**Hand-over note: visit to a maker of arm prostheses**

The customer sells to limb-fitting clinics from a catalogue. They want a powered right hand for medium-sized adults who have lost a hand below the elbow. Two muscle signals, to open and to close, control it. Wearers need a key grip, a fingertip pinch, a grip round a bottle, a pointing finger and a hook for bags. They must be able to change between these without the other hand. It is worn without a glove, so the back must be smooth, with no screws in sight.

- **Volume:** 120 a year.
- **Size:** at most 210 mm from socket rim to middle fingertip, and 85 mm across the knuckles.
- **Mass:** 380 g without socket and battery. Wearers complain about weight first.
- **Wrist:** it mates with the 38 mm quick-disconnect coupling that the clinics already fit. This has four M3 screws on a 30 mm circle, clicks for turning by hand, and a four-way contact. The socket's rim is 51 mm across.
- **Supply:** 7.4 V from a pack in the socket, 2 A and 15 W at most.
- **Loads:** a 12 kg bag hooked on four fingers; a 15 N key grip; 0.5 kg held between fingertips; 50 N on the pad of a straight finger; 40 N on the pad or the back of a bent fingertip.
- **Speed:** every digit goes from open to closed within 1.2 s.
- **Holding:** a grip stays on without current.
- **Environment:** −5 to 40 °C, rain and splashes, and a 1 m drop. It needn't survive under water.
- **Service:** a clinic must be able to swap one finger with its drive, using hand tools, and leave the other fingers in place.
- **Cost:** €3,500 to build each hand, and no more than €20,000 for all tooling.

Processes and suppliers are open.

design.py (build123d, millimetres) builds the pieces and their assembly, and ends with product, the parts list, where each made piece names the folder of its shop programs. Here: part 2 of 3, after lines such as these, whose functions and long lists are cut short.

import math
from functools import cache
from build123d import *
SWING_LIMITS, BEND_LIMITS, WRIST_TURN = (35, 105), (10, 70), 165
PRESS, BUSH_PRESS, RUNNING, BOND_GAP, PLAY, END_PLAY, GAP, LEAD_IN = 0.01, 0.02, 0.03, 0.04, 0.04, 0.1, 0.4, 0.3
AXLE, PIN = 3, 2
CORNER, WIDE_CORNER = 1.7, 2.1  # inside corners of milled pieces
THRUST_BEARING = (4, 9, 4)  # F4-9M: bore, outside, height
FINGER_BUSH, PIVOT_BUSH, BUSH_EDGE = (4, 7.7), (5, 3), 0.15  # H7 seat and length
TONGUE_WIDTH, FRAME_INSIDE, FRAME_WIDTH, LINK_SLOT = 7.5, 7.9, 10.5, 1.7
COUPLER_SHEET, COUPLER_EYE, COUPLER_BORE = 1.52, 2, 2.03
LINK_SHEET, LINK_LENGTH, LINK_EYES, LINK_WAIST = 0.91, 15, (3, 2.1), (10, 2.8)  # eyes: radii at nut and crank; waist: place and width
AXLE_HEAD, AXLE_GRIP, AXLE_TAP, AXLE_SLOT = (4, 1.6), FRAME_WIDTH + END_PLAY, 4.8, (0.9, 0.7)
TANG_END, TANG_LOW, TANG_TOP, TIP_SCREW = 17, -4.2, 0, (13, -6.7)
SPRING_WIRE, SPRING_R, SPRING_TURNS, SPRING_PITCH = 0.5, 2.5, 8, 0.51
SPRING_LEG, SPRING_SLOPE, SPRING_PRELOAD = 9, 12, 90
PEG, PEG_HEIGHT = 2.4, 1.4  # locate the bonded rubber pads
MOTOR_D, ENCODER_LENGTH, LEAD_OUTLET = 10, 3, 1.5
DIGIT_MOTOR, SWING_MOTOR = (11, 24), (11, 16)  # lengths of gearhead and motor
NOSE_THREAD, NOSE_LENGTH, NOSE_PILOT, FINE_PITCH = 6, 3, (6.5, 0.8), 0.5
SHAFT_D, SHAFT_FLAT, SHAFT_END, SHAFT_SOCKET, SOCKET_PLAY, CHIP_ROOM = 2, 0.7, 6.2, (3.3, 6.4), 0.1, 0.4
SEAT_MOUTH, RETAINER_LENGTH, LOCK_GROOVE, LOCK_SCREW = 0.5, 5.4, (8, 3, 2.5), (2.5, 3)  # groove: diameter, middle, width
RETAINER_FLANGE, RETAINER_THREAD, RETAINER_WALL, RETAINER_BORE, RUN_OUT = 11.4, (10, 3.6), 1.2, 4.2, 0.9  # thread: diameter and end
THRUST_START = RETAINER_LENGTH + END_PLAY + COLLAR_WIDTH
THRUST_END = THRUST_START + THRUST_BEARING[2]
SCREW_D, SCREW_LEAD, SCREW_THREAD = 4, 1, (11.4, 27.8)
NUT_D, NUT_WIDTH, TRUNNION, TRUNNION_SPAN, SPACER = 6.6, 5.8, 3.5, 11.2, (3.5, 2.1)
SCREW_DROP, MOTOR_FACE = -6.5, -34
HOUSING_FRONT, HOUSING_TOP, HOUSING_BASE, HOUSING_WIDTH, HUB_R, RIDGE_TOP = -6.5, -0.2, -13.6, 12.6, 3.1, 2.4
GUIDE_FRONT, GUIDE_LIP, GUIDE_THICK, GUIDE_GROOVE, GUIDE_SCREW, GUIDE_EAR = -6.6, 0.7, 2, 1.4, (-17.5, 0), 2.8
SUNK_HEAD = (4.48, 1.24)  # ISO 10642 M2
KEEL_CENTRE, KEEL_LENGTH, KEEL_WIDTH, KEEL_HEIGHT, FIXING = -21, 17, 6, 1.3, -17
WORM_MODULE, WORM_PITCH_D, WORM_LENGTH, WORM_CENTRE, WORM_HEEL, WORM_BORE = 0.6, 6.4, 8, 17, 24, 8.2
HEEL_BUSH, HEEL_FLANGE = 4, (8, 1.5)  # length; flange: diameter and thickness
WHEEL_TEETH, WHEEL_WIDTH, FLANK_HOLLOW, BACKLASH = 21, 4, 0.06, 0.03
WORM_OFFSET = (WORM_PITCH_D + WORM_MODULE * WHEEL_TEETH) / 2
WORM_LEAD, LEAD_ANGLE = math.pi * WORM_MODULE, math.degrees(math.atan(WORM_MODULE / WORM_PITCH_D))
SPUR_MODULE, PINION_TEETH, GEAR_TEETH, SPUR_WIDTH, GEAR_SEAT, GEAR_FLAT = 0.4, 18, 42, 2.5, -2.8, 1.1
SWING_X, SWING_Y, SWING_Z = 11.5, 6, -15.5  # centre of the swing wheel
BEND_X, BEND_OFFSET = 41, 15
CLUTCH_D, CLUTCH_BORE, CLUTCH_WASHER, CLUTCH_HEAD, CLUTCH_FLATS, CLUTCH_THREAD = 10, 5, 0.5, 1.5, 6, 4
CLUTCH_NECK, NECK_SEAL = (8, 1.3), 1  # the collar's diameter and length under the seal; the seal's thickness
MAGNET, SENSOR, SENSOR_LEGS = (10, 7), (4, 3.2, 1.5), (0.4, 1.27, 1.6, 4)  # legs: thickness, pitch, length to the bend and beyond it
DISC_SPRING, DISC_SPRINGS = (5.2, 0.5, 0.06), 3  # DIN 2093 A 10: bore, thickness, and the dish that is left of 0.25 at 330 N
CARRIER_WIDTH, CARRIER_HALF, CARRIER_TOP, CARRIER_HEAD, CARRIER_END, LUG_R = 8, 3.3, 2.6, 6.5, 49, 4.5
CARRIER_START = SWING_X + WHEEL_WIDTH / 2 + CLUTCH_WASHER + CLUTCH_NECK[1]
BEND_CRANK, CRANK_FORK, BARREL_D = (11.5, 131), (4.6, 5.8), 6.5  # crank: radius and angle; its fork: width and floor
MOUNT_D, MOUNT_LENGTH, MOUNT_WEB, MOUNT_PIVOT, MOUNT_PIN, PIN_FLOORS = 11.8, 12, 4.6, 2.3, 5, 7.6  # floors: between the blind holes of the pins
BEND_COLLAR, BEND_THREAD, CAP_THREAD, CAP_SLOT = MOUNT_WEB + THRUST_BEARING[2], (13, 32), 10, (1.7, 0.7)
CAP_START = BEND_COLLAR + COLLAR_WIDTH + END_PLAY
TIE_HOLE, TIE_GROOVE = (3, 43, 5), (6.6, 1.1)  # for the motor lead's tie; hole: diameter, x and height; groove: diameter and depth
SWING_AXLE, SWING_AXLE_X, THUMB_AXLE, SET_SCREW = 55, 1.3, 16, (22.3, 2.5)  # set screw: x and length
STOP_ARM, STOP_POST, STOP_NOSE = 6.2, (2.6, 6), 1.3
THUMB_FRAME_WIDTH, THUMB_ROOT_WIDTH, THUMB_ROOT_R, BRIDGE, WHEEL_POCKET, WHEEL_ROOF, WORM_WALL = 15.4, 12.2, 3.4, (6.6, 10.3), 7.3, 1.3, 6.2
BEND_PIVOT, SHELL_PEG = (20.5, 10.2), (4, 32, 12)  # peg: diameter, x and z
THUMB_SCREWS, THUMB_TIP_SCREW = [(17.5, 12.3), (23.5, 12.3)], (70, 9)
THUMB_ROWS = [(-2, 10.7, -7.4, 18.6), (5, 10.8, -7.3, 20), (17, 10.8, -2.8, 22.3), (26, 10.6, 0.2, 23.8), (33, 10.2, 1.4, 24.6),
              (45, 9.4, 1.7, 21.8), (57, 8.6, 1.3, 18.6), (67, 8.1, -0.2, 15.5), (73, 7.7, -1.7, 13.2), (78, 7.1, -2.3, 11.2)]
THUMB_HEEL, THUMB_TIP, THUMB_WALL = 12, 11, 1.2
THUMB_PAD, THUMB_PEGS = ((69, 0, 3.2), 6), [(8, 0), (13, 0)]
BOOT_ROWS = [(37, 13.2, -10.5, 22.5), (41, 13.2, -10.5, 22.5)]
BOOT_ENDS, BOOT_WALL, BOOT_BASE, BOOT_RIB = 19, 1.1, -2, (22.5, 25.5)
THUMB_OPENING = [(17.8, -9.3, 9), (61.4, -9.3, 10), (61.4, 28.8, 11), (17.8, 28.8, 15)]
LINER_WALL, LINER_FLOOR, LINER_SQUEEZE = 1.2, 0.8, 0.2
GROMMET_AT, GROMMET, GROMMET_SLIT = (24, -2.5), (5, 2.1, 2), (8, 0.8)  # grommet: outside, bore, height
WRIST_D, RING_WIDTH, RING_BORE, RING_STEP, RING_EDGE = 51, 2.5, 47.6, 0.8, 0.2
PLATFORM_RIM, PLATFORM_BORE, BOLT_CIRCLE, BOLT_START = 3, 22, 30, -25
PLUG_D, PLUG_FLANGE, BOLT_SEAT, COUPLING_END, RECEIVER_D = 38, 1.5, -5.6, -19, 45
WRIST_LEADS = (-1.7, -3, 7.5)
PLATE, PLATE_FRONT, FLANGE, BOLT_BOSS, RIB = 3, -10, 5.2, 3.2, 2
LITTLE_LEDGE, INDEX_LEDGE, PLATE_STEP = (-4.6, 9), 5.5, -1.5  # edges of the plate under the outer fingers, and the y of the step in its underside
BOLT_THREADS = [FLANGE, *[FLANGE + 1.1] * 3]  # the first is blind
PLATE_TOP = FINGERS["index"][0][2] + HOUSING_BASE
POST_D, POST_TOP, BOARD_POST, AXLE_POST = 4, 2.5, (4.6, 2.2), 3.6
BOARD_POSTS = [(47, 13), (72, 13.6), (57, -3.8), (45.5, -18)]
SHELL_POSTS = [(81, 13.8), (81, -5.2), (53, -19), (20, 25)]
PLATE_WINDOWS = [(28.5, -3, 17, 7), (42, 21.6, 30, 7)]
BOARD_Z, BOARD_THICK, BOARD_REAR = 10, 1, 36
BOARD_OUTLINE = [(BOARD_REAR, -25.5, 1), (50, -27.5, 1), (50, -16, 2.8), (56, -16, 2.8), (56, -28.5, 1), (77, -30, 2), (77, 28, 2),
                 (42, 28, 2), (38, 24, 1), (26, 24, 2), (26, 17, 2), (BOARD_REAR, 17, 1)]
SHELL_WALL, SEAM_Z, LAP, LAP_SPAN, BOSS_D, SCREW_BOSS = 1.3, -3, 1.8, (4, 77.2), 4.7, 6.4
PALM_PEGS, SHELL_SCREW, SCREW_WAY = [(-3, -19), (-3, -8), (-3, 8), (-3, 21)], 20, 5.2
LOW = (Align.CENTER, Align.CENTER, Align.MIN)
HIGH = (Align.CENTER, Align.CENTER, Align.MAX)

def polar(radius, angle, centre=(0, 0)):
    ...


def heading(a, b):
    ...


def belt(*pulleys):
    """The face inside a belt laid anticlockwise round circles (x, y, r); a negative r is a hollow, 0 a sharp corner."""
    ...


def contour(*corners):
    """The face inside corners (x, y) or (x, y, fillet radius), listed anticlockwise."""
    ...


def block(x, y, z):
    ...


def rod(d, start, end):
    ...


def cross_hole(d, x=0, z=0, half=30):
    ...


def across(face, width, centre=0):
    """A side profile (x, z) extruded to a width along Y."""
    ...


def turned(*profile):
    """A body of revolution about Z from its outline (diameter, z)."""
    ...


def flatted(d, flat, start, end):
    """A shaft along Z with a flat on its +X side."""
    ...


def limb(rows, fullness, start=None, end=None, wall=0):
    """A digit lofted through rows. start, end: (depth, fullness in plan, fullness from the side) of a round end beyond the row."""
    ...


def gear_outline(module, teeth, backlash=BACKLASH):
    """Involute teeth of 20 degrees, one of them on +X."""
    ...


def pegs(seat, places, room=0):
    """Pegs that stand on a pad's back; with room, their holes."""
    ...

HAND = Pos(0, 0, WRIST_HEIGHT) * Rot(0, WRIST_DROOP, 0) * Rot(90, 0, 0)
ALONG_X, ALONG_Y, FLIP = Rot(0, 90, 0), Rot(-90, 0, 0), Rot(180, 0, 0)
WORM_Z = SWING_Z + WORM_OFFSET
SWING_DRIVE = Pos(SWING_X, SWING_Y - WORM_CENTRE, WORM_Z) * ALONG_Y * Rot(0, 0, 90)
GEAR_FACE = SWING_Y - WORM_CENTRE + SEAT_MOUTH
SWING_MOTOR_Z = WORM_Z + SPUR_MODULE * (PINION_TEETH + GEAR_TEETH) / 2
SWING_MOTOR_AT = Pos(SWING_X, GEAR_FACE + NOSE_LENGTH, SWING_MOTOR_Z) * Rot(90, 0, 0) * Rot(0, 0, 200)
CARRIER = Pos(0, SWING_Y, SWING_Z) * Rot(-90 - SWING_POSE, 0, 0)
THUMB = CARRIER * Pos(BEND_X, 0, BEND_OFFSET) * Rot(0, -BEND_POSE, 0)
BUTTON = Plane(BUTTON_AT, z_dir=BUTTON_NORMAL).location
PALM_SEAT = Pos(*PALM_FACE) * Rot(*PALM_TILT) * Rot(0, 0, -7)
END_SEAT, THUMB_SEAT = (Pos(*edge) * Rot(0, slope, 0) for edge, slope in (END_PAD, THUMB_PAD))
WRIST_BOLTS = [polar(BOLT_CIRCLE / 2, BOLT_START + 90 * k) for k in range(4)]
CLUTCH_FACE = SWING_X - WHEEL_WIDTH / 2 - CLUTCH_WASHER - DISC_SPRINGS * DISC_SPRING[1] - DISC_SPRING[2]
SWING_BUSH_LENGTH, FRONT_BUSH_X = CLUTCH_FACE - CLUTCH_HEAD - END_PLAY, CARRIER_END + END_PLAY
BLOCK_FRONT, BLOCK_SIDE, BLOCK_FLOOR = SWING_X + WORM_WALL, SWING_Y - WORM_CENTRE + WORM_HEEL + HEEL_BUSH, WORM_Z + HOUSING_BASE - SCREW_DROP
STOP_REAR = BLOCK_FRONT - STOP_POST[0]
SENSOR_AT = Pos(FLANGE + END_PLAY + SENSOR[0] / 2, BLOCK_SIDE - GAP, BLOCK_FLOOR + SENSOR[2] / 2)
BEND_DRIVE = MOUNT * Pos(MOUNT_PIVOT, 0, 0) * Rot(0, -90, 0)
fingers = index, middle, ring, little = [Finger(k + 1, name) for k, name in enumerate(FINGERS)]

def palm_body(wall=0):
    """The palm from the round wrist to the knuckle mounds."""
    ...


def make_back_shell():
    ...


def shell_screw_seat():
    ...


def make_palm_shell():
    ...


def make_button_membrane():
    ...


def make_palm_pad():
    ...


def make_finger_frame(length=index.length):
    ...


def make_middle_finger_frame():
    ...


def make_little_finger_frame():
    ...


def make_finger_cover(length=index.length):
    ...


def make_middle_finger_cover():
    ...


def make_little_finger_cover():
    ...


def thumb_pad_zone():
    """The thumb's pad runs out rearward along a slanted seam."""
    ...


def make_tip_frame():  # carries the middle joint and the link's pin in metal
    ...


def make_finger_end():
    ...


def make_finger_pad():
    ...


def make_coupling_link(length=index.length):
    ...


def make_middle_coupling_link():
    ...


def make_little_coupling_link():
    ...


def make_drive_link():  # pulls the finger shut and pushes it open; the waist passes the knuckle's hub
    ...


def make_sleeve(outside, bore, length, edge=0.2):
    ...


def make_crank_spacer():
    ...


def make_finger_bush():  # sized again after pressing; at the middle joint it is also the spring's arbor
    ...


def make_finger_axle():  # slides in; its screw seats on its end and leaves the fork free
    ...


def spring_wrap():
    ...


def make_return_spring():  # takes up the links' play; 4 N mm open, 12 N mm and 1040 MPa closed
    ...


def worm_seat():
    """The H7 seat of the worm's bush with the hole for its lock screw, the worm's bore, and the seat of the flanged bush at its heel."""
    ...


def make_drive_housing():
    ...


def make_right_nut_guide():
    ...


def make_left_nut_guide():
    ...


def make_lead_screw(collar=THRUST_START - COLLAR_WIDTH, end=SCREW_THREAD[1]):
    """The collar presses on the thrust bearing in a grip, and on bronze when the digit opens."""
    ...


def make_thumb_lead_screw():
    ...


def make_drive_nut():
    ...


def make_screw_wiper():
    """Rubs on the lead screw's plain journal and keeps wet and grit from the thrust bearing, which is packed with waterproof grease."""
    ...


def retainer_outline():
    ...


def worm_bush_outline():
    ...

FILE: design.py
def nose_socket(length):
    """A gearhead's thread, and the bore that centres its pilot."""
    pilot, depth = NOSE_PILOT[0], NOSE_PILOT[1] + END_PLAY
    return [(NOSE_THREAD, length), (NOSE_THREAD, depth), (pilot, depth), (pilot, 0)]


def retainer_blank():
    floor, core = RETAINER_LENGTH - RETAINER_WALL, NOSE_THREAD - FINE_PITCH
    return turned(*retainer_outline(), (RETAINER_BORE, RETAINER_LENGTH), (RETAINER_BORE, floor), (core, floor), (core, floor - RUN_OUT), *nose_socket(floor - RUN_OUT))


def make_retainer():
    """Screws into the housing and carries the gearhead. Its front wall takes the screw's collar when the finger opens or is pushed from the back."""
    with BuildPart() as retainer:
        add(retainer_blank())
        Box(2 * RETAINER_FLANGE, *CAP_SLOT, align=LOW, mode=Mode.SUBTRACT)
    return retainer.part


def make_worm_bush():
    return turned(*worm_bush_outline(), (AXLE + RUNNING, RETAINER_LENGTH), (AXLE + RUNNING, 0))


def mount_bore():
    core, seat = CAP_THREAD - FINE_PITCH, THRUST_BEARING[1] + PLAY
    return [(core, BEND_COLLAR - 0.6), (seat, BEND_COLLAR - 0.6), (seat, MOUNT_WEB)]


def mount_blank():
    return turned((MOUNT_D, 0), (MOUNT_D, MOUNT_LENGTH), (CAP_THREAD, MOUNT_LENGTH), (CAP_THREAD, CAP_START - 0.8), (CAP_THREAD - FINE_PITCH, CAP_START - 0.8),
                  *mount_bore(), *nose_socket(MOUNT_WEB))


def make_motor_mount():  # rocks on two pins in the thumb frame as the screw follows the crank
    with BuildPart() as mount:
        add(mount_blank())
        add([rod(AXLE + RUNNING, (0, side * PIN_FLOORS / 2, MOUNT_PIVOT), (0, side * MOUNT_D, MOUNT_PIVOT)) for side in (-1, 1)], mode=Mode.SUBTRACT)
    return mount.part


def make_mount_cap():  # the screw's plain bearing; set to the end play and held by thread lock
    with BuildPart() as cap:
        with BuildSketch(Plane.XY.offset(CAP_START)):
            Circle(CAP_THREAD / 2)
            Circle((SCREW_D + RUNNING) / 2, mode=Mode.SUBTRACT)
        extrude(amount=MOUNT_LENGTH - CAP_START)
        with Locations((0, 0, MOUNT_LENGTH)):
            Box(2 * CAP_THREAD, *CAP_SLOT, align=HIGH, mode=Mode.SUBTRACT)
    return cap.part


def make_barrel_nut():
    with BuildPart() as nut:
        add(make_sleeve(BARREL_D - PLAY, 0, CARRIER_WIDTH, LEAD_IN))
        with Locations((0, 0, CARRIER_WIDTH / 2)):
            Cylinder(SCREW_D / 2, 2 * BARREL_D, rotation=(0, 90, 0), mode=Mode.SUBTRACT)
    return nut.part


def worm_outline(stock=0):
    """Each journal's shoulder bears on its bush. stock: left on both journals for grinding."""
    journal, end = AXLE - PRESS + stock, WORM_HEEL + PIVOT_BUSH[1]
    tip, root = WORM_PITCH_D + 2 * WORM_MODULE, WORM_PITCH_D - 2.5 * WORM_MODULE - 0.05
    first, last = WORM_CENTRE - WORM_LENGTH / 2, WORM_CENTRE + WORM_LENGTH / 2
    near, far = RETAINER_LENGTH + PLAY, WORM_HEEL - PLAY
    return [(journal - 2 * LEAD_IN, GEAR_SEAT), (journal, GEAR_SEAT + LEAD_IN), (journal, near), (root, near), (root, first), (tip, first + 0.6), (tip, last - 0.6),
            (root, last), (root, far), (journal, far), (journal, end - LEAD_IN), (journal - 2 * LEAD_IN, end)]


@cache
def make_swing_worm():
    """A single-start right-hand worm on its journals; a groove faces +X at its centre."""
    flank, turns = math.tan(math.radians(20)), 6
    with BuildPart() as groove:
        with BuildSketch(Plane.XZ):
            Polygon(*[(WORM_PITCH_D / 2 + depth * WORM_MODULE, side * (WORM_LEAD / 4 + depth * WORM_MODULE * flank))
                      for depth, side in ((-1.25, -1), (1.2, -1), (1.2, 1), (-1.25, 1))], align=None)
        sweep(path=Edge.make_helix(WORM_LEAD, WORM_LEAD, WORM_PITCH_D / 2), is_frenet=True)
    with BuildPart() as worm:
        add(Rot(0, 0, 100) * turned((0, GEAR_SEAT), *worm_outline(), (0, WORM_HEEL + PIVOT_BUSH[1])))
        for turn in range(turns):
            add(Pos(0, 0, WORM_CENTRE + (turn - turns / 2) * WORM_LEAD) * groove.part, mode=Mode.SUBTRACT)
        add(block((GEAR_FLAT, 5), (-5, 5), (GEAR_SEAT, GEAR_SEAT + SPUR_WIDTH)), mode=Mode.SUBTRACT)
    return worm.part


def lapped_gap(level):
    """What the worm's thread rolls out of a tooth gap, at a level off the wheel's mid-plane."""
    worm_r, flank, rise = WORM_PITCH_D / 2, math.tan(math.radians(20)), WORM_LEAD / (2 * math.pi)
    wheel_r, shallow, crest = WORM_OFFSET - worm_r, worm_r - WORM_MODULE, math.sqrt((worm_r + WORM_MODULE) ** 2 - level ** 2)

    def contact(side, reach):
        """Where a point of the thread, so far from the worm's axis, touches the wheel."""
        radius, height = math.hypot(reach, level), worm_r - reach
        along = side * (WORM_LEAD / 4 + FLANK_HOLLOW + (worm_r - radius) * flank) + rise * math.atan2(level, reach)
        touch = -height / (side * flank * reach / radius + rise * level / radius ** 2)
        return Vector(wheel_r + height, touch, level).rotate(Axis.Z, math.degrees((along - touch) / wheel_r))

    rising, falling = ([contact(side, crest + (shallow - crest) * k / 7) for k in range(8)] for side in (-1, 1))
    floor = [falling[0], *[(*polar(wheel_r - 1.15 * WORM_MODULE, heading((0, 0), tuple(end))), level) for end in (falling[0], rising[0])], rising[0]]
    return Wire([Edge.make_spline(rising), Edge.make_line(rising[-1], falling[-1]), Edge.make_spline(falling[::-1]), *map(Edge.make_line, floor, floor[1:])])


@cache
def make_worm_wheel():  # not throated but hobbed at the lead angle, then lapped hollow by a worm
    """Bronze under the hard worm, which bears along lines 2 mm long: 400 MPa on one tooth at the rated torque."""
    twist = math.degrees(WHEEL_WIDTH * math.tan(math.radians(LEAD_ANGLE)) / (WORM_MODULE * WHEEL_TEETH / 2))
    hollow = Solid.make_loft([lapped_gap(WHEEL_WIDTH * k / 5) for k in range(-2, 3)])
    with BuildPart() as wheel:
        teeth = Pos(0, 0, -WHEEL_WIDTH / 2) * Rot(0, 0, -twist / 2) * gear_outline(WORM_MODULE, WHEEL_TEETH, 0)
        add(Solid.extrude_linear_with_rotation(teeth, (0, 0, 0), (0, 0, WHEEL_WIDTH), twist))
        add([Rot(0, 0, 360 * (tooth + 0.5) / WHEEL_TEETH) * hollow for tooth in range(WHEEL_TEETH)], mode=Mode.SUBTRACT)
        Hole(CLUTCH_BORE / 2)
    return wheel.part


def clutch_outline():
    head, shank, start = MAGNET[1] - 2 * BOND_GAP, CLUTCH_BORE - RUNNING, CARRIER_START - CLUTCH_FACE
    return [(head, -CLUTCH_HEAD), (head, 0), (shank, 0), (shank, start + CLUTCH_THREAD - LEAD_IN), (shank - 2 * LEAD_IN, start + CLUTCH_THREAD)]


def make_clutch_sleeve():
    """Draws the swing wheel against the carrier through disc springs; set so that the thumb slips at 0.9 N m, twice the drive's stall.

    It turns with the carrier, slip or no slip, so its head carries the magnet that tells the thumb's true angle; this is bonded to read zero at mid-swing.
    """
    outline = clutch_outline()
    with BuildPart() as sleeve:
        add(turned((AXLE + 2 * PRESS, -CLUTCH_HEAD), *outline, (AXLE + 2 * PRESS, outline[-1][1])))
        Box(2 * CLUTCH_D, CLUTCH_FLATS, 40, mode=Mode.INTERSECT)
    return sleeve.part


def make_clutch_washer():
    with BuildPart() as washer:
        Cylinder(CLUTCH_D / 2, CLUTCH_WASHER, align=LOW)
        Hole((CLUTCH_BORE + 0.1) / 2)
    return washer.part


def collar_outline():
    neck, end = CLUTCH_NECK[0], CLUTCH_WASHER + CLUTCH_NECK[1]
    return [(CLUTCH_D, 0), (CLUTCH_D, CLUTCH_WASHER), (neck, CLUTCH_WASHER), (neck, end - BUSH_EDGE), (neck - 2 * BUSH_EDGE, end)]


def make_clutch_collar():  # the clutch's front face; the neck seal runs on it
    outline, bore = collar_outline(), CLUTCH_BORE + 0.1
    return turned((bore, 0), *outline, (bore, outline[-1][1]))


def make_swing_bush():  # pressed flush with the chassis's wrist face, sized again and greased
    """The swing axle's rear bearing. It stands on the wrist platform, which takes a push along the thumb from the clutch sleeve's head."""
    return make_sleeve(PIVOT_BUSH[0] + BUSH_PRESS, AXLE + RUNNING, SWING_BUSH_LENGTH, BUSH_EDGE)


def make_spur_gear(teeth, shaft, flat):  # driven by the flat, kept on by retaining compound
    with BuildPart() as gear:
        extrude(gear_outline(SPUR_MODULE, teeth), amount=SPUR_WIDTH)
        add(flatted(shaft + BOND_GAP, flat + BOND_GAP / 2, 0, SPUR_WIDTH), mode=Mode.SUBTRACT)
    return gear.part


def make_swing_gear():
    return make_spur_gear(GEAR_TEETH, AXLE, GEAR_FLAT)


def make_swing_pinion():
    return make_spur_gear(PINION_TEETH, SHAFT_D, SHAFT_FLAT)


# ======== Thumb
def crank_eye():
    """The barrel nut's place in the carrier: x and height."""
    return polar(*BEND_CRANK, (BEND_X, BEND_OFFSET))


def bridge_top():
    """The thumb frame's bridge meets the crank's flank when the thumb is wide open."""
    along, up = polar(1, BEND_CRANK[1] - BEND_LIMITS[1])
    return round((BRIDGE[0] * up - LUG_R) / along, 2)


@cache
def make_thumb_carrier():
    start, low, hub, tapped = CARRIER_START, -CARRIER_HALF, (BEND_X, BEND_OFFSET), CLUTCH_THREAD + 0.8
    nose = polar(STOP_NOSE, BEND_LIMITS[0] - 90, polar(BRIDGE[0] + 1.6, BEND_LIMITS[0], hub))  # stops the bridge when the thumb is shut
    with BuildPart() as carrier:
        with BuildSketch(Plane.XZ):
            add(belt((start, low, 0), (CARRIER_END, low, 0), (CARRIER_END + 3.3, 7, -3.3), (*nose, STOP_NOSE), (BEND_X + 6, BEND_OFFSET + 2.2, -CORNER), (*hub, LUG_R),
                     (*crank_eye(), LUG_R), (*polar(LUG_R + 3.3, BEND_CRANK[1] + 90, hub), -3.3), (BEND_X - 6, CARRIER_TOP + 3.3, -3.3),
                     (BOOT_RIB[0], CARRIER_TOP + 3.3, -3.3), (BLOCK_FRONT - GAP, CARRIER_HEAD - 1, 1), (start, CARRIER_HEAD, 0)))
        extrude(amount=CARRIER_WIDTH / 2, both=True)
        fork, floor = CRANK_FORK
        add(Pos(BEND_X, 0, BEND_OFFSET) * Rot(0, -BEND_CRANK[1], 0) * block((floor, 20), (-fork / 2, fork / 2), (-8, 8)), mode=Mode.SUBTRACT)
        add([cross_hole(PIVOT_BUSH[0], *hub), cross_hole(BARREL_D, *crank_eye()), cross_hole(*TIE_HOLE)], mode=Mode.SUBTRACT)
        add(cross_hole(TIE_GROOVE[0], TIE_HOLE[1], low + TIE_GROOVE[1] - TIE_GROOVE[0] / 2), mode=Mode.SUBTRACT)  # sinks the tie clear of the chassis
        add(rod(AXLE + 2 * PRESS, (start, 0, 0), (CARRIER_END, 0, 0)), mode=Mode.SUBTRACT)  # the swing axle pulls out once its set screw is loose
        add([rod(d, (start, 0, 0), (start + depth, 0, 0)) for d, depth in ((CLUTCH_BORE, tapped), (CLUTCH_BORE - FINE_PITCH, tapped + 0.8))], mode=Mode.SUBTRACT)
        add(rod(2, (SET_SCREW[0], 0, 0), (SET_SCREW[0], CARRIER_WIDTH, 0)), mode=Mode.SUBTRACT)
    return carrier.part


@cache
def make_thumb_frame():  # two cheeks and a bridge
    (rear, front), half = BRIDGE, THUMB_FRAME_WIDTH / 2
    with BuildPart() as frame:
        with BuildSketch(Plane.XZ):
            add(belt((0, 0, THUMB_ROOT_R), (5.6, -WIDE_CORNER, -WIDE_CORNER), (front, 2, 2), (28, -2.4, -10), (*SHELL_PEG[1:], 3.3), (*THUMB_SCREWS[0], 2.6)))
        extrude(amount=half, both=True)
        add([across(contour((-9, -9), (rear + 1.6, -9), (rear + 1.6, 20), (-9, 20)), 4, side * (THUMB_ROOT_WIDTH / 2 + 2)) for side in (-1, 1)], mode=Mode.SUBTRACT)
        add(across(contour((-9, -9), (rear, -9), (rear, bridge_top()), (front, bridge_top()), (front, 20), (-9, 20)), CARRIER_WIDTH + 3 * END_PLAY), mode=Mode.SUBTRACT)
        add(across(contour((front, -9), (40, -9), (40, 20), (front, 20)), MOUNT_D + 2 * END_PLAY), mode=Mode.SUBTRACT)
        add([cross_hole(AXLE + 2 * PRESS, x, z) for x, z in ((0, 0), BEND_PIVOT)], mode=Mode.SUBTRACT)
        add([cross_hole(*SHELL_PEG), *[cross_hole(1.6, x, z) for x, z in THUMB_SCREWS]], mode=Mode.SUBTRACT)
    return frame.part


@cache
def thumb_body(wall=0):
    return limb(THUMB_ROWS, 2.6, (THUMB_HEEL, 2.6, 3.2), (THUMB_TIP, 2.2, 2.1), wall)


@cache
def thumb_shell():
    (x, z), (peg, peg_x, peg_z), half = THUMB_TIP_SCREW, SHELL_PEG, THUMB_FRAME_WIDTH / 2
    with BuildPart() as room:  # leaves seats for the frame's cheeks and bosses for the axle's ends
        add(thumb_body(THUMB_WALL))
        add([block((x - 3, 100), (-20, 20), (-20, 30)), THUMB_SEAT * Pos(0, 0, THUMB_WALL) * thumb_pad_zone()], mode=Mode.SUBTRACT)
        for side in (-1, 1):
            add(across(belt((*THUMB_SCREWS[0], 2.8), (*BEND_PIVOT, 2.8), (peg_x, peg_z, 3.3)), 6, side * (half + 3)), mode=Mode.SUBTRACT)
            add(rod(2 * THUMB_ROOT_R, (0, side * (THUMB_ROOT_WIDTH / 2 + 0.3), 0), (0, side * 15, 0)), mode=Mode.SUBTRACT)
    with BuildPart() as shell:
        add(thumb_body())
        add(room.part, mode=Mode.SUBTRACT)
        # The grip passes to the frame through tapered pegs and the axle's ends, 34 mm apart; the halves also keep axle and mount pins in
        add([Pos(peg_x, side * half, peg_z) * Rot(90 * side, 0, 0) * turned((0, 0), (peg + 0.06, 0), (peg, 1), (peg - 0.5, 1.6), (0, 1.6)) for side in (-1, 1)])
        with BuildSketch(Plane.XZ):
            SlotCenterToCenter(2 * GAP, AXLE + END_PLAY, rotation=heading((0, 0), (peg_x, peg_z)))
        extrude(amount=THUMB_AXLE / 2 + 0.2, both=True, mode=Mode.SUBTRACT)
        add(cross_hole(AXLE + 0.6, *BEND_PIVOT, PIN_FLOORS / 2 + MOUNT_PIN + 0.25), mode=Mode.SUBTRACT)
        add(across(contour((-16, 4.5), (-16, -12), (9, -12), (9, 0), (-8, 4.5)), CARRIER_WIDTH + 1), mode=Mode.SUBTRACT)  # for the carrier's neck
        add(across(contour((-9, -12), (9, -12), (9, -THUMB_ROOT_R - 0.1, 2), (-9, -THUMB_ROOT_R - 0.1, 2)), 10, 8), mode=Mode.SUBTRACT)  # for the motor lead
        add([THUMB_SEAT * thumb_pad_zone(), *pegs(THUMB_SEAT, THUMB_PEGS, 0.1)], mode=Mode.SUBTRACT)
        for screw_x, screw_z in THUMB_SCREWS:
            add(cross_hole(1.8, screw_x, screw_z), mode=Mode.SUBTRACT)
            add([rod(3.2, (screw_x, side * (half + THUMB_WALL), screw_z), (screw_x, side * 15, screw_z)) for side in (-1, 1)], mode=Mode.SUBTRACT)
        add([rod(3, (x, 0, z), (x, -5, z)), rod(2.3, (x, 0, z), (x, 15, z)), rod(4.2, (x, 4, z), (x, 15, z))], mode=Mode.SUBTRACT)  # tip screw
    return shell.part


def thumb_half(keep):
    with BuildPart() as half:
        add(thumb_shell())
        split(bisect_by=Plane.XZ, keep=keep)
    return half.part


def make_outer_thumb_half():
    return thumb_half(Keep.TOP)


def make_inner_thumb_half():
    return thumb_half(Keep.BOTTOM)


@cache
def make_thumb_pad():
    with BuildPart() as pad:
        add(THUMB_SEAT.inverse() * thumb_body())
        add(thumb_pad_zone(), mode=Mode.INTERSECT)
        add(pegs(Pos(), THUMB_PEGS))
    return pad.part


@cache
def boot_body(wall=0):
    return limb(BOOT_ROWS, 2.3, (BOOT_ENDS, 2.4, 2.2), (BOOT_ENDS, 2.4, 2.2), wall)


@cache
def boot_hollows():
    """The boot's inside, its mouth round the thumb, its grip on the carrier, the ways for the swing axle and its set screw, and the edges that pass under the chassis."""
    inside = boot_body(BOOT_WALL).cut(across(contour((BOOT_RIB[0], -10), (BOOT_RIB[1], -10), (BOOT_RIB[1], 6), (BOOT_RIB[0], 9)), 40))
    mouth = [Pos(BEND_X, 0, BEND_OFFSET) * Rot(0, -bend, 0) * thumb_body(-room) for bend, room in ((BEND_LIMITS[0], 0.3), (sum(BEND_LIMITS) / 2 + 6, 0.5))]
    grip = block((10, BOOT_RIB[1] + 1), (0.1 - CARRIER_WIDTH / 2, CARRIER_WIDTH / 2 - 0.1), (-10, CARRIER_TOP + 0.1))
    head = block((10, BOOT_RIB[0]), (-CARRIER_WIDTH / 2, CARRIER_WIDTH / 2), (-10, CARRIER_HEAD + 0.1))
    key = block((10, SET_SCREW[0] + 1.3), (0, 20), (-10, 1.3))
    edges = [Rot(90 + limit, 0, 0) * block((0, 80), (-30, 30), (PLATE_TOP - PLATE - LINER_FLOOR - SWING_Z - GAP, 30)) for limit in SWING_LIMITS]
    notch = block((CARRIER_END, 80), (-AXLE / 2 - 0.3, AXLE / 2 + 0.3), (-10, AXLE / 2 + 0.3))
    return inside, *mouth, grip, head, key, notch, *edges


@cache
def make_thumb_boot():  # swings with the carrier and covers the thumb's root
    with BuildPart() as boot:
        add(boot_body())
        add(block((0, 80), (-20, 20), (BOOT_BASE, 40)), mode=Mode.INTERSECT)
        for hollow in boot_hollows():
            add(hollow, mode=Mode.SUBTRACT)
    return boot.part


@cache
def make_palm_liner():  # a cup behind the thumb's opening, bonded to the chassis; its rim presses on the palm shell
    top, (outside, bore, height), inner = PLATE_TOP - PLATE, GROMMET, swing_stops()[1][0] - STOP_POST[1]
    with BuildPart() as liner:
        add(block((STOP_REAR, BOOT_RIB[1]), (inner - LINER_WALL, BLOCK_SIDE + LINER_WALL), (top - 20, top)))  # cheeks that reach back to the neck seal
        for z, margin, mode in ((top, GAP + LINER_WALL, Mode.ADD), (top - LINER_FLOOR, GAP, Mode.SUBTRACT)):
            with BuildSketch(Plane.XY.offset(z)):
                add(contour(*THUMB_OPENING))
                offset(amount=margin)
            extrude(amount=-20, mode=mode)
        add(palm_body(SHELL_WALL - LINER_SQUEEZE), mode=Mode.INTERSECT)
        add(PALM_SEAT * block((-40, 40), (-60, 60), (-20, PEG_HEIGHT + 1 - LINER_SQUEEZE)), mode=Mode.SUBTRACT)
        with BuildSketch(Plane.XY.offset(top)):  # for the worm block, the swing axle's post and a screw boss
            for front, low, high in ((BLOCK_FRONT, inner, BLOCK_SIDE), (BLOCK_FRONT + LINER_WALL, inner, SWING_Y), (FRONT_BUSH_X + PIVOT_BUSH[1], SWING_Y - AXLE_POST, SWING_Y + AXLE_POST)):
                add(contour((0, low), (front, low), (front, high), (0, high)))
            with Locations(SHELL_POSTS[3]):
                Circle(SCREW_BOSS / 2)
        extrude(amount=-20, mode=Mode.SUBTRACT)
        add(worm_block(), mode=Mode.SUBTRACT)
        with Locations((*GROMMET_AT, top)):  # grips the thumb's lead; the slit stretches over its plug and is then closed with silicone
            Cylinder(outside / 2, height, align=LOW)
            Cylinder(bore / 2, 2 * height, mode=Mode.SUBTRACT)
            Box(*GROMMET_SLIT, 2 * height, mode=Mode.SUBTRACT)
    return liner.part


@cache
def make_neck_seal():  # the liner's rear wall: grips the clutch collar, lies on the stop posts and keeps the thumb's pocket from the worm
    (out_y, _), (in_y, _) = swing_stops()
    near, far, top, low = in_y - STOP_POST[1] - LINER_WALL, BLOCK_SIDE + LINER_WALL, PLATE_TOP - PLATE, -30
    shell = Plane.YZ.offset(STOP_REAR - NECK_SEAL / 2)
    with BuildPart() as seal:
        with BuildSketch():
            add(contour((near, low), (far, low), (far, BLOCK_FLOOR), (out_y, BLOCK_FLOOR), (out_y, top), (in_y, top), (in_y, BLOCK_FLOOR), (near, BLOCK_FLOOR)))
            add(shell.to_local_coords(palm_body(SHELL_WALL - LINER_SQUEEZE) & shell), mode=Mode.INTERSECT)
            with Locations((SWING_Y, SWING_Z)):
                Circle((CLUTCH_NECK[0] - LINER_SQUEEZE) / 2, mode=Mode.SUBTRACT)
        extrude(amount=NECK_SEAL, dir=(0, 0, 1))
    return seal.part


# ======== Chassis, wrist and board
def on_plate(finger, x, y):
    return tuple(round(v, 2) for v in (finger.base * Pos(x, y, 0)).position)[:2]


def worm_block():
    return block((FLANGE, BLOCK_FRONT), (GEAR_FACE, BLOCK_SIDE), (BLOCK_FLOOR, WORM_Z + WORM_WALL))


def swing_stops():
    """Where the sides of the carrier's head meet the chassis at the ends of the swing: y and z."""
    places = [Pos(0, SWING_Y, SWING_Z) * Rot(-90 - limit, 0, 0) * Pos(0, side * CARRIER_WIDTH / 2, STOP_ARM) for limit, side in zip(SWING_LIMITS, (-1, 1))]
    return [(round(place.position.Y, 2), round(place.position.Z, 2)) for place in places]

@cache
def make_chassis():
    underside, half, rear = PLATE_TOP - PLATE, HOUSING_WIDTH / 2 + 0.2, MOTOR_FACE + 1
    ring_seat, little_seat = (finger.base.position.Z + HOUSING_BASE for finger in (ring, little))
    front = [on_plate(little, PLATE_FRONT, LITTLE_LEDGE[0]) + (2,), on_plate(little, PLATE_FRONT, 8) + (WIDE_CORNER,), on_plate(ring, PLATE_FRONT - 1, -4) + (2,),
             on_plate(middle, PLATE_FRONT, -4) + (2,), on_plate(index, PLATE_FRONT, INDEX_LEDGE) + (2,)]
    plan = contour((FLANGE, GEAR_FACE), (24, GEAR_FACE, 6), (42, -19.6, 4), on_plate(little, rear, 5) + (WIDE_CORNER,), on_plate(little, rear, LITTLE_LEDGE[0]) + (2,), *front,
                   (BLOCK_FRONT, 27.4, 2.3), (BLOCK_FRONT, BLOCK_SIDE, WIDE_CORNER), (FLANGE, BLOCK_SIDE))
    with BuildPart() as chassis:
        extrude(Pos(0, 0, PLATE_TOP) * plan, amount=little_seat - PLATE - PLATE_TOP)
        # The seats step down with the arch of the hand, and the underside follows them
        with BuildSketch(Plane.XY.offset(underside)):
            Rectangle(220, 120)
            add(contour((42, -50), (100, -50), (100, PLATE_STEP), (66, PLATE_STEP, 4), (62, -12, 4), (42, -12, 4)), mode=Mode.SUBTRACT)
        extrude(amount=-10, mode=Mode.SUBTRACT)
        with BuildSketch(Plane.XY.offset(ring_seat - PLATE)):
            Rectangle(220, 120)
            add(contour(on_plate(little, rear + 1, -10), on_plate(little, 0, -10), on_plate(little, 0, LITTLE_LEDGE[1]),
                        on_plate(little, rear + 1, LITTLE_LEDGE[1]) + (2,)), mode=Mode.SUBTRACT)
        extrude(amount=-10, mode=Mode.SUBTRACT)
        for finger in (ring, little):
            lane = contour((rear - 2.4, -14), (0, -14), (0, half), (rear - 2.4, half, WIDE_CORNER))
            extrude(finger.base * Pos(0, 0, HOUSING_BASE) * lane, amount=10, mode=Mode.SUBTRACT)
        with BuildSketch(Plane.XY.offset(PLATE_TOP)) as spine:  # rib from the worm block to the knuckles, and the posts
            add(belt((BLOCK_FRONT - 2, BOARD_POSTS[0][1] - 0.5, RIB / 2), (*SHELL_POSTS[0], RIB / 2)))
            with Locations(BOARD_POSTS[0], BOARD_POSTS[1], SHELL_POSTS[0]):
                Circle(POST_D / 2)
            add(contour((FLANGE, 0), (BLOCK_FRONT, 0), (BLOCK_FRONT, BLOCK_SIDE), (FLANGE, BLOCK_SIDE)))
            fillet([v for v in spine.vertices() if BLOCK_FRONT - 1 < v.X < SHELL_POSTS[0][0] and 10 < v.Y < BLOCK_SIDE - 1], WIDE_CORNER)
        extrude(amount=WORM_Z + WORM_WALL - PLATE_TOP)
        with BuildSketch(Plane.XY.offset(PLATE_TOP)):
            add(belt((*BOARD_POSTS[3], POST_D / 2), (*SHELL_POSTS[2], POST_D / 2)))
            with Locations(*BOARD_POSTS[:3], *SHELL_POSTS[:2], SHELL_POSTS[3]):
                Circle(POST_D / 2)
        extrude(amount=POST_TOP - PLATE_TOP)
        add(worm_block())
        with BuildSketch(Plane.YZ):  # wrist flange with a notch for the supply leads
            radial, upper, ulnar, lower = WRIST_BOLTS
            add(contour((GEAR_FACE, lower[1] - BOLT_BOSS, 3), (0, lower[1] - BOLT_BOSS, WIDE_CORNER), (SWING_Y - 3, SWING_Z - 4, 2), (SWING_Y + 4, SWING_Z - 4, 3),
                        (BLOCK_SIDE, BLOCK_FLOOR), (BLOCK_SIDE, WORM_Z + WORM_WALL), (upper[0] + BOLT_BOSS, 8, 4), (upper[0] + BOLT_BOSS, upper[1] + BOLT_BOSS, 3),
                        (upper[0] - BOLT_BOSS, upper[1] + BOLT_BOSS, 3), (upper[0] - BOLT_BOSS, WORM_Z + WORM_WALL, WIDE_CORNER),
                        (GEAR_FACE + NOSE_LENGTH, WORM_Z + WORM_WALL), (GEAR_FACE + NOSE_LENGTH, SWING_MOTOR_Z + MOTOR_D / 2),
                        (ulnar[0] - BOLT_BOSS, SWING_MOTOR_Z + MOTOR_D / 2, 3), (ulnar[0] - BOLT_BOSS, ulnar[1] - BOLT_BOSS, 3),
                        (GEAR_FACE, ulnar[1] - BOLT_BOSS - 1, WIDE_CORNER)))  # this lobe stays clear of the swing gear's teeth
        extrude(amount=FLANGE)
        extrude(chassis.faces().sort_by(Axis.X)[0] & Plane.YZ * Face(Wire.make_circle((PLATFORM_BORE - 2 * PLAY) / 2)), amount=1.2, dir=(-1, 0, 0))  # pilot
        add(block((FLANGE, SWING_X + MOTOR_D / 2), (GEAR_FACE, GEAR_FACE + NOSE_LENGTH), (WORM_Z, SWING_MOTOR_Z + MOTOR_D / 2)))  # ear for the swing motor
        add(block((FRONT_BUSH_X + 0.2, FRONT_BUSH_X + PIVOT_BUSH[1]), (SWING_Y - AXLE_POST, SWING_Y + AXLE_POST), (SWING_Z - AXLE_POST, underside)))
        (out_y, out_z), (in_y, in_z) = swing_stops()
        near, seal = SWING_Y - WHEEL_POCKET, STOP_REAR - NECK_SEAL
        add([block((STOP_REAR, BLOCK_FRONT), (out_y, BLOCK_SIDE), (out_z, WORM_Z)), block((STOP_REAR, BLOCK_FRONT), (in_y - STOP_POST[1], in_y), (in_z, WORM_Z))])
        with BuildSketch(Plane.XY.offset(underside)):  # room for the clutch, the neck seal and the carrier's head
            add(contour((FLANGE, near, CORNER), (STOP_REAR, near, CORNER), (STOP_REAR, in_y), (BLOCK_FRONT, in_y), (BLOCK_FRONT, out_y), (FLANGE, out_y, CORNER)))
        extrude(amount=-12, mode=Mode.SUBTRACT)
        with BuildSketch(Plane.XY.offset(underside + WHEEL_ROOF)):  # deeper for the swing wheel
            add(contour(*[(x, y, CORNER) for x, y in ((FLANGE, near), (seal, near), (seal, out_y), (FLANGE, out_y))]))
        extrude(amount=-WHEEL_ROOF, mode=Mode.SUBTRACT)
        with Locations(SENSOR_AT):  # seat of the swing sensor
            Box(SENSOR[0] + 2 * END_PLAY, 4 * SENSOR[1], SENSOR[2], mode=Mode.SUBTRACT)
        with BuildSketch(Plane.XY.offset(PLATE_TOP)):  # window for the thumb's lead, and lightening
            for x, y, length, width in PLATE_WINDOWS:
                with Locations((x, y)):
                    RectangleRounded(length, width, 3.3)
        extrude(amount=-PLATE, mode=Mode.SUBTRACT)
        for finger in fingers:  # the slots are open in front: a finger module slides in under the board
            with BuildSketch(Plane(finger.base * Pos(KEEL_CENTRE + KEEL_WIDTH, 0, HOUSING_BASE))):
                SlotOverall(KEEL_LENGTH + 2 * KEEL_WIDTH, KEEL_WIDTH)
            extrude(amount=-KEEL_HEIGHT - 0.1, mode=Mode.SUBTRACT)
            add(finger.base * rod(3.4, (FIXING, 0, -30), (FIXING, 0, 0)), mode=Mode.SUBTRACT)
        add([SWING_DRIVE * cut for cut in worm_seat()], mode=Mode.SUBTRACT)
        add(SWING_MOTOR_AT * turned((0, NOSE_LENGTH), *nose_socket(NOSE_LENGTH), (0, 0)), mode=Mode.SUBTRACT)
        add(rod(PIVOT_BUSH[0], (0, SWING_Y, SWING_Z), (60, SWING_Y, SWING_Z)), mode=Mode.SUBTRACT)
        for (y, z), depth in zip(WRIST_BOLTS, BOLT_THREADS):
            add([rod(3, (0, y, z), (depth, y, z)), rod(2.5, (0, y, z), (depth + 0.8, y, z))], mode=Mode.SUBTRACT)
        add([rod(2, (x, y, POST_TOP), (x, y, POST_TOP - 4.4)) for x, y in BOARD_POSTS], mode=Mode.SUBTRACT)
        add([rod(1.6, (x, y, POST_TOP), (x, y, POST_TOP - 5.6)) for x, y in BOARD_POSTS], mode=Mode.SUBTRACT)
        add([rod(2.3, (x, y, POST_TOP), (x, y, -20)) for x, y in SHELL_POSTS], mode=Mode.SUBTRACT)
    return chassis.part


def platform_outline():
    rim = WRIST_D - 2 * SHELL_WALL - 0.4
    return [(RING_BORE - 0.1 - 2 * LEAD_IN, -RING_WIDTH), (RING_BORE - 0.1, LEAD_IN - RING_WIDTH), (RING_BORE - 0.1, -RING_STEP), (RING_BORE + 1.4, -RING_STEP), (RING_BORE + 1.4, 0),
            (rim, 0), (rim, PLATFORM_RIM - LEAD_IN), (rim - 2 * LEAD_IN, PLATFORM_RIM)]


def make_wrist_platform():
    with BuildPart() as platform:
        add(turned((PLATFORM_BORE, -RING_WIDTH), *platform_outline(), (RECEIVER_D, PLATFORM_RIM), (RECEIVER_D, 0), (PLATFORM_BORE, 0)))
        with PolarLocations(BOLT_CIRCLE / 2, 4, BOLT_START):
            Hole(1.7)
    return platform.part


def make_wrist_ring():
    with BuildPart() as band:
        Cylinder(WRIST_D / 2, RING_WIDTH, align=HIGH)
        chamfer(band.edges().filter_by(GeomType.CIRCLE), RING_EDGE)
        CounterBoreHole(RING_BORE / 2, RING_BORE / 2 + RING_STEP, RING_STEP)
    return band.part


def make_socket_end():  # the end of the wearer's forearm socket, cut short
    front, step = -RING_WIDTH - 0.3, -RING_WIDTH - PLUG_FLANGE - 0.4
    with BuildPart() as socket:
        add(turned((WRIST_D - 1.4, front), (WRIST_D + 0.4, front), (WRIST_D + 1, front - 1), (WRIST_D + 1.6, COUPLING_END - 2), (RECEIVER_D - 4, COUPLING_END - 2),
                   (RECEIVER_D - 4, COUPLING_END), (RECEIVER_D + 0.1, COUPLING_END), (RECEIVER_D + 0.1, step), (WRIST_D - 1.4, step)))
    return socket.part


def make_controller_board():
    with BuildPart() as board:
        with BuildSketch():
            add(contour(*BOARD_OUTLINE))
            with Locations(*BOARD_POSTS):
                Circle(1.1, mode=Mode.SUBTRACT)
        extrude(amount=BOARD_THICK)
    return board.part


def make_board_post():
    return make_sleeve(*BOARD_POST, BOARD_Z - POST_TOP)


# ======== Bought parts
def make_wrist_plug():
    """The coupling's half on the hand: flange, pilot, seal groove, locking groove and coaxial contact stem."""
    face, back, end = -RING_WIDTH, -RING_WIDTH - PLUG_FLANGE, COUPLING_END + 2.2
    with BuildPart() as plug:
        add(turned((0, WRIST_LEADS[0]), (PLATFORM_BORE - 0.1, WRIST_LEADS[0]), (PLATFORM_BORE - 0.1, face), (WRIST_D - 2, face), (WRIST_D - 2, back), (PLUG_D, back),
                   (PLUG_D, -6), (PLUG_D - 2.3, -6), (PLUG_D - 2.3, -8.1), (PLUG_D, -8.1), (PLUG_D, -11), (PLUG_D - 2, -11), (PLUG_D - 2, -14), (PLUG_D, -14),
                   (PLUG_D, end + 0.8), (PLUG_D - 1.6, end), (21, end), (21, -9), (8, -9), (8, COUPLING_END), (0, COUPLING_END)))
        with Locations(Pos(0, 0, end) * FLIP):
            with PolarLocations(BOLT_CIRCLE / 2, 4, -BOLT_START):
                CounterBoreHole(1.7, 2.8, BOLT_SEAT - end)
    return plug.part


def make_wrist_receiver():
    front, bore = -RING_WIDTH - PLUG_FLANGE - 0.1, PLUG_D + 0.1
    with BuildPart() as receiver:
        add(turned((bore + 1, front), (RECEIVER_D, front), (RECEIVER_D, COUPLING_END), (8.1, COUPLING_END), (8.1, COUPLING_END + 2), (bore, COUPLING_END + 2),
                   (bore, -13.9), (bore - 1.8, -13.9), (bore - 1.8, -11.1), (bore, -11.1), (bore, front - 1)))
    return receiver.part


def make_wrist_seal():
    with BuildPart() as seal:
        Torus(35.5 / 2 + 0.75, 0.75)
    return seal.part


def motor_length(motor):
    return sum(motor) + ENCODER_LENGTH


def make_gearmotor(motor):
    """Planetary gearhead with a pilot and a threaded nose, coreless motor and encoder cap."""
    with BuildPart() as case:
        top = 0
        for length in (*motor, ENCODER_LENGTH):
            top -= length
            add(Pos(0, 0, top) * make_sleeve(MOTOR_D, 0, length))
        Cylinder((NOSE_PILOT[0] - PRESS) / 2, NOSE_PILOT[1], align=LOW)
        Cylinder(NOSE_THREAD / 2, NOSE_LENGTH, align=LOW)
        add(rod(SHAFT_D + PLAY, (0, 0, -4), (0, 0, NOSE_LENGTH)), mode=Mode.SUBTRACT)
    return case.part


def make_motor_shaft():
    with BuildPart() as shaft:
        add(rod(SHAFT_D, (0, 0, -3.95), (0, 0, NOSE_LENGTH + 0.1)))
        add(flatted(SHAFT_D, SHAFT_FLAT, NOSE_LENGTH, SHAFT_END))
    return shaft.part


def make_shaft_washer():
    """The turning half of a thrust ball bearing: a grooved washer and the cage of balls."""
    bore, outside, height = THRUST_BEARING
    return turned((bore, 0), (outside - 0.2, 0), (outside - 0.2, 0.3 * height), (outside - 0.6, 0.3 * height), (outside - 0.6, 0.7 * height), (bore, 0.7 * height))


def make_housing_washer():
    bore, outside, height = THRUST_BEARING
    return turned((bore + 0.2, 0.7 * height), (outside - PRESS, 0.7 * height), (outside - PRESS, height - 0.2), (outside - 0.4, height), (bore + 0.2, height))


def make_heel_bush():
    (flange, thick), bore, seat = HEEL_FLANGE, AXLE + RUNNING, PIVOT_BUSH[0] + BUSH_PRESS
    return turned((bore, 0), (flange, 0), (flange, thick), (seat, thick), (seat, HEEL_BUSH - BUSH_EDGE), (seat - 2 * BUSH_EDGE, HEEL_BUSH), (bore, HEEL_BUSH))


def make_disc_spring():
    bore, thick, dish = DISC_SPRING
    return turned((bore, 0), (CLUTCH_D, dish), (CLUTCH_D, dish + thick), (bore, thick))


def make_swing_sensor():
    """A flat TO-92 case; its legs are cropped and bent up beside the worm block."""
    leg, pitch, out, up = SENSOR_LEGS
    with BuildPart() as sensor:
        Box(*SENSOR, align=(Align.CENTER, Align.MAX, Align.CENTER))
        for x in (-pitch, 0, pitch):
            add([block((x - leg / 2, x + leg / 2), y, (-leg / 2, z)) for y, z in (((0, out), leg / 2), ((out - leg / 2, out + leg / 2), up))])
    return sensor.part


def make_dowel(d, length):
    return make_sleeve(d, 0, length, d / 10)


def make_screw(d, length, head, height, key):
    with BuildPart() as screw:
        add(turned((0, -length), (0.76 * d, -length), (d, 0.12 * d - length), (d, 0), (head, 0), (head, 0.9 * height), (head - 0.2 * height, height), (0, height)))
        with BuildSketch(Plane.XY.offset(height)):
            RegularPolygon(key / 2, 6, major_radius=False)
        extrude(amount=-0.55 * height, mode=Mode.SUBTRACT)
    return screw.part


def make_pan_screw(d, length, head, height):
    with BuildPart() as screw:
        add(turned((0, -length), (0.76 * d, -length), (d, 0.12 * d - length), (d, 0), (head, 0), (head, 0.45 * height), (0.6 * head, height), (0, height)))
        with BuildSketch(Plane.XY.offset(height)):
            Rectangle(d, d / 4)
            Rectangle(d / 4, d)
        extrude(amount=-0.55 * height, mode=Mode.SUBTRACT)
    return screw.part


def make_flush_screw(d, length, head, height, key):
    """Countersunk; with a head no wider than its thread, a set screw."""
    with BuildPart() as screw:
        add(turned((0, -length), (0.76 * d, -length), (d, 0.12 * d - length), (d, -height), (head, 0), (0, 0)))
        with BuildSketch():
            RegularPolygon(key / 2, 6, major_radius=False)
        extrude(amount=-0.9, mode=Mode.SUBTRACT)
    return screw.part


def make_insert():
    return turned((2, 0), (3, 0), (3, -4), (2, -4))


def pinned(place, length, y=0):
    """The place of a round piece that lies across a link, its middle at y."""
    return HAND * place * Pos(0, y - length / 2, 0) * ALONG_Y


def flat_on_side(place, thick, y=0):
    """The place of a flat piece that stands in a finger's plane, its middle at y."""
    return HAND * place * Pos(0, y + thick / 2, 0) * Rot(90, 0, 0)


if __name__ == "__main__":
    SIDES = (-1, 1)
    spring_seat, lock_seat = Rot(0, SPRING_SLOPE - 90, 0), Pos(LOCK_GROOVE[0] / 2 + LOCK_SCREW[1], 0, LOCK_GROOVE[1]) * ALONG_X
    thrust_bearings = [f.drive * Pos(0, 0, THRUST_START) for f in fingers] + [BEND_DRIVE * Pos(0, 0, BEND_COLLAR) * FLIP]
    long_pin, short_pin, finger_axle, finger_bush = make_dowel(PIN, 10), make_dowel(PIN, 6), make_finger_axle(), make_finger_bush()
    pivot_bush = make_sleeve(PIVOT_BUSH[0] + BUSH_PRESS, AXLE + RUNNING, PIVOT_BUSH[1], BUSH_EDGE)  # its bore as sized with a pin after pressing
    shaft, retainer, insert, digit_motor = make_motor_shaft(), make_retainer(), make_insert(), make_gearmotor(DIGIT_MOTOR)
    lead_screw, nut, spacer, post, sunk_screw = make_lead_screw(), make_drive_nut(), make_crank_spacer(), make_board_post(), make_flush_screw(2, 5, *SUNK_HEAD, 1.3)
    assembly = Compound(children=[
        HAND * ALONG_X * make_socket_end(),  # Socket end-1
        HAND * ALONG_X * make_wrist_receiver(),  # Wrist receiver-1
        HAND * ALONG_X * make_wrist_plug(),  # Wrist plug-1
        HAND * ALONG_X * Pos(0, 0, -7.05) * make_wrist_seal(),  # Wrist seal-1
        HAND * ALONG_X * make_wrist_ring(),  # Wrist ring-1
        HAND * ALONG_X * make_wrist_platform(),  # Wrist platform-1
        *[HAND * Pos(BOLT_SEAT, y, z) * ALONG_X * FLIP * make_screw(3, 10, 5.5, 3, 2.5) for y, z in WRIST_BOLTS],  # Wrist screw
        HAND * make_chassis(),  # Chassis-1
        HAND * make_back_shell(),  # Back shell-1
        HAND * make_palm_shell(),  # Palm shell-1
        HAND * BUTTON * make_button_membrane(),  # Button membrane-1
        HAND * PALM_SEAT * make_palm_pad(),  # Palm pad-1
        *[HAND * Pos(x, y, POST_TOP) * FLIP * insert for x, y in SHELL_POSTS],  # Insert
        *[HAND * Pos(x, y, shell_screw_seat()) * FLIP * make_screw(2, SHELL_SCREW, 3.8, 2, 1.5) for x, y in SHELL_POSTS],  # Shell screw
        HAND * Pos(0, 0, BOARD_Z) * make_controller_board(),  # Controller board-1
        *[HAND * Pos(x, y, POST_TOP) * post for x, y in BOARD_POSTS],  # Board post
        *[HAND * Pos(x, y, BOARD_Z + BOARD_THICK) * make_screw(2, 12, 3.8, 2, 1.5) for x, y in BOARD_POSTS],  # Board screw
        *[HAND * f.base * make_drive_housing() for f in fingers],  # Drive housing
        *[HAND * f.base * Pos(FIXING, 0, HOUSING_BASE - PLATE) * FLIP * make_screw(3, 5, 5.7, 1.65, 2) for f in fingers],  # Housing screw
        *[HAND * f.drive * digit_motor for f in fingers],  # Finger gearmotor
        *[HAND * f.drive * shaft for f in fingers],  # Finger gearmotor shaft
        *[HAND * f.drive * retainer for f in fingers],  # Retainer
        *[HAND * f.drive * Pos(0, 0, THRUST_END) * make_screw_wiper() for f in fingers],  # Screw wiper
        *[HAND * place * make_housing_washer() for place in thrust_bearings],  # Thrust bearing housing race
        *[HAND * place * make_shaft_washer() for place in thrust_bearings],  # Thrust bearing shaft race
        *[HAND * f.drive * lead_screw for f in fingers],  # Lead screw
        *[pinned(f.nut, 0) * nut for f in fingers],  # Drive nut
        *[flat_on_side(f.base, 0, (GUIDE_THICK - HOUSING_WIDTH) / 2) * make_right_nut_guide() for f in fingers],  # Right nut guide
        *[flat_on_side(f.base, 0, (HOUSING_WIDTH - GUIDE_THICK) / 2) * make_left_nut_guide() for f in fingers],  # Left nut guide
        *[HAND * f.base * Pos(GUIDE_SCREW[0], side * HOUSING_WIDTH / 2, GUIDE_SCREW[1]) * Rot(-90 * side, 0, 0) * sunk_screw for f in fingers for side in SIDES],  # Guide screw
        *[flat_on_side(f.link, LINK_SHEET, side * (NUT_WIDTH + FRAME_INSIDE) / 4) * make_drive_link() for f in fingers for side in SIDES],  # Drive link
        *[pinned(f.crank_pin, NUT_WIDTH) * spacer for f in fingers],  # Crank spacer
        *[pinned(f.crank_pin, 10) * long_pin for f in fingers],  # Crank pin
        *[pinned(f.coupler, 6) * short_pin for f in fingers],  # Base pin
        *[pinned(f.end_pin, 6) * short_pin for f in fingers],  # End pin
        *[pinned(place, FINGER_BUSH[1]) * finger_bush for f in fingers for place in (f.base, f.end)],  # Finger bush
        *[pinned(place * FLIP, AXLE_GRIP) * finger_axle for f in fingers for place in (f.first, f.middle)],  # Finger axle
        *[pinned(place * FLIP, -AXLE_GRIP) * make_pan_screw(2, 4, *AXLE_HEAD) for f in fingers for place in (f.first, f.middle)],  # Axle screw
        *[HAND * f.first * make_finger_frame() for f in (index, ring)],  # Finger frame
        HAND * middle.first * make_middle_finger_frame(),  # Middle finger frame-1
        HAND * little.first * make_little_finger_frame(),  # Little finger frame-1
        *[HAND * f.first * make_finger_cover() for f in (index, ring)],  # Finger cover
        HAND * middle.first * make_middle_finger_cover(),  # Middle finger cover-1
        HAND * little.first * make_little_finger_cover(),  # Little finger cover-1
        *[flat_on_side(f.coupler, COUPLER_SHEET) * make_coupling_link() for f in (index, ring)],  # Coupling link
        flat_on_side(middle.coupler, COUPLER_SHEET) * make_middle_coupling_link(),  # Middle coupling link-1
        flat_on_side(little.coupler, COUPLER_SHEET) * make_little_coupling_link(),  # Little coupling link-1
        *[HAND * f.end * make_finger_end() for f in fingers],  # Finger end
        *[HAND * f.end * END_SEAT * make_finger_pad() for f in fingers],  # Finger pad
        *[HAND * f.end * make_tip_frame() for f in fingers],  # Tip frame
        *[HAND * f.end * Pos(TIP_SCREW[0], 0, TIP_SCREW[1]) * FLIP * sunk_screw for f in fingers],  # Tip screw
        *[pinned(f.middle * spring_seat, SPRING_PITCH * spring_wrap() / 360) * make_return_spring() for f in fingers],  # Return spring
        HAND * SWING_MOTOR_AT * make_gearmotor(SWING_MOTOR),  # Swing gearmotor-1
        HAND * SWING_MOTOR_AT * shaft,  # Swing gearmotor shaft-1
        HAND * SWING_MOTOR_AT * Pos(0, 0, NOSE_LENGTH + SEAT_MOUTH - GEAR_SEAT - SPUR_WIDTH) * make_swing_pinion(),  # Swing pinion-1
        HAND * SWING_DRIVE * Pos(0, 0, GEAR_SEAT) * make_swing_gear(),  # Swing gear-1
        HAND * SWING_DRIVE * make_swing_worm(),  # Swing worm-1
        HAND * SWING_DRIVE * make_worm_bush(),  # Worm bush-1
        HAND * SWING_DRIVE * lock_seat * make_flush_screw(*LOCK_SCREW, LOCK_SCREW[0], 1, 1.3),  # Lock screw-1
        HAND * Pos(SWING_X, SWING_Y, SWING_Z) * ALONG_X * Rot(0, 0, 180) * make_worm_wheel(),  # Worm wheel-1
        HAND * CARRIER * Pos(CLUTCH_FACE, 0, 0) * ALONG_X * make_clutch_sleeve(),  # Clutch sleeve-1
        *[HAND * CARRIER * Pos(CLUTCH_FACE + k * DISC_SPRING[1], 0, 0) * ALONG_X * make_disc_spring() for k in range(DISC_SPRINGS)],  # Disc spring
        HAND * CARRIER * Pos(SWING_X - WHEEL_WIDTH / 2 - CLUTCH_WASHER, 0, 0) * ALONG_X * make_clutch_washer(),  # Clutch washer-1
        HAND * CARRIER * Pos(SWING_X + WHEEL_WIDTH / 2, 0, 0) * ALONG_X * make_clutch_collar(),  # Clutch collar-1
        HAND * CARRIER * Pos(CLUTCH_FACE - CLUTCH_HEAD - END_PLAY, 0, 0) * ALONG_X * make_sleeve(*MAGNET, CLUTCH_HEAD),  # Swing magnet-1
        HAND * SENSOR_AT * make_swing_sensor(),  # Swing sensor-1
        HAND * Plane.YZ.offset(STOP_REAR - NECK_SEAL).location * make_neck_seal(),  # Neck seal-1
        HAND * make_palm_liner(),  # Palm liner-1
        HAND * CARRIER * make_thumb_carrier(),  # Thumb carrier-1
        HAND * CARRIER * make_thumb_boot(),  # Thumb boot-1
        *[pinned(THUMB, PIVOT_BUSH[1], side * ((CARRIER_WIDTH - PIVOT_BUSH[1]) / 2 + END_PLAY)) * pivot_bush for side in SIDES],  # Pivot bush
        HAND * CARRIER * Pos(FRONT_BUSH_X, 0, 0) * ALONG_X * pivot_bush,  # Pivot bush-3
        HAND * CARRIER * ALONG_X * make_swing_bush(),  # Swing bush-1
        HAND * SWING_DRIVE * Pos(0, 0, WORM_HEEL) * make_heel_bush(),  # Heel bush-1
        pinned(THUMB, THUMB_AXLE) * make_dowel(AXLE, THUMB_AXLE),  # Thumb axle-1
        HAND * CARRIER * Pos(SWING_AXLE_X, 0, 0) * ALONG_X * make_dowel(AXLE, SWING_AXLE),  # Swing axle-1
        pinned(CARRIER * Pos(SET_SCREW[0], AXLE / 2 + SET_SCREW[1], 0), 0) * make_flush_screw(2, SET_SCREW[1], 2, 1, 0.9),  # Set screw-1
        HAND * THUMB * make_thumb_frame(),  # Thumb frame-1
        HAND * BEND_DRIVE * digit_motor,  # Thumb gearmotor-1
        HAND * BEND_DRIVE * shaft,  # Thumb gearmotor shaft-1
        HAND * BEND_DRIVE * make_motor_mount(),  # Motor mount-1
        HAND * BEND_DRIVE * make_mount_cap(),  # Mount cap-1
        HAND * BEND_DRIVE * make_thumb_lead_screw(),  # Thumb lead screw-1
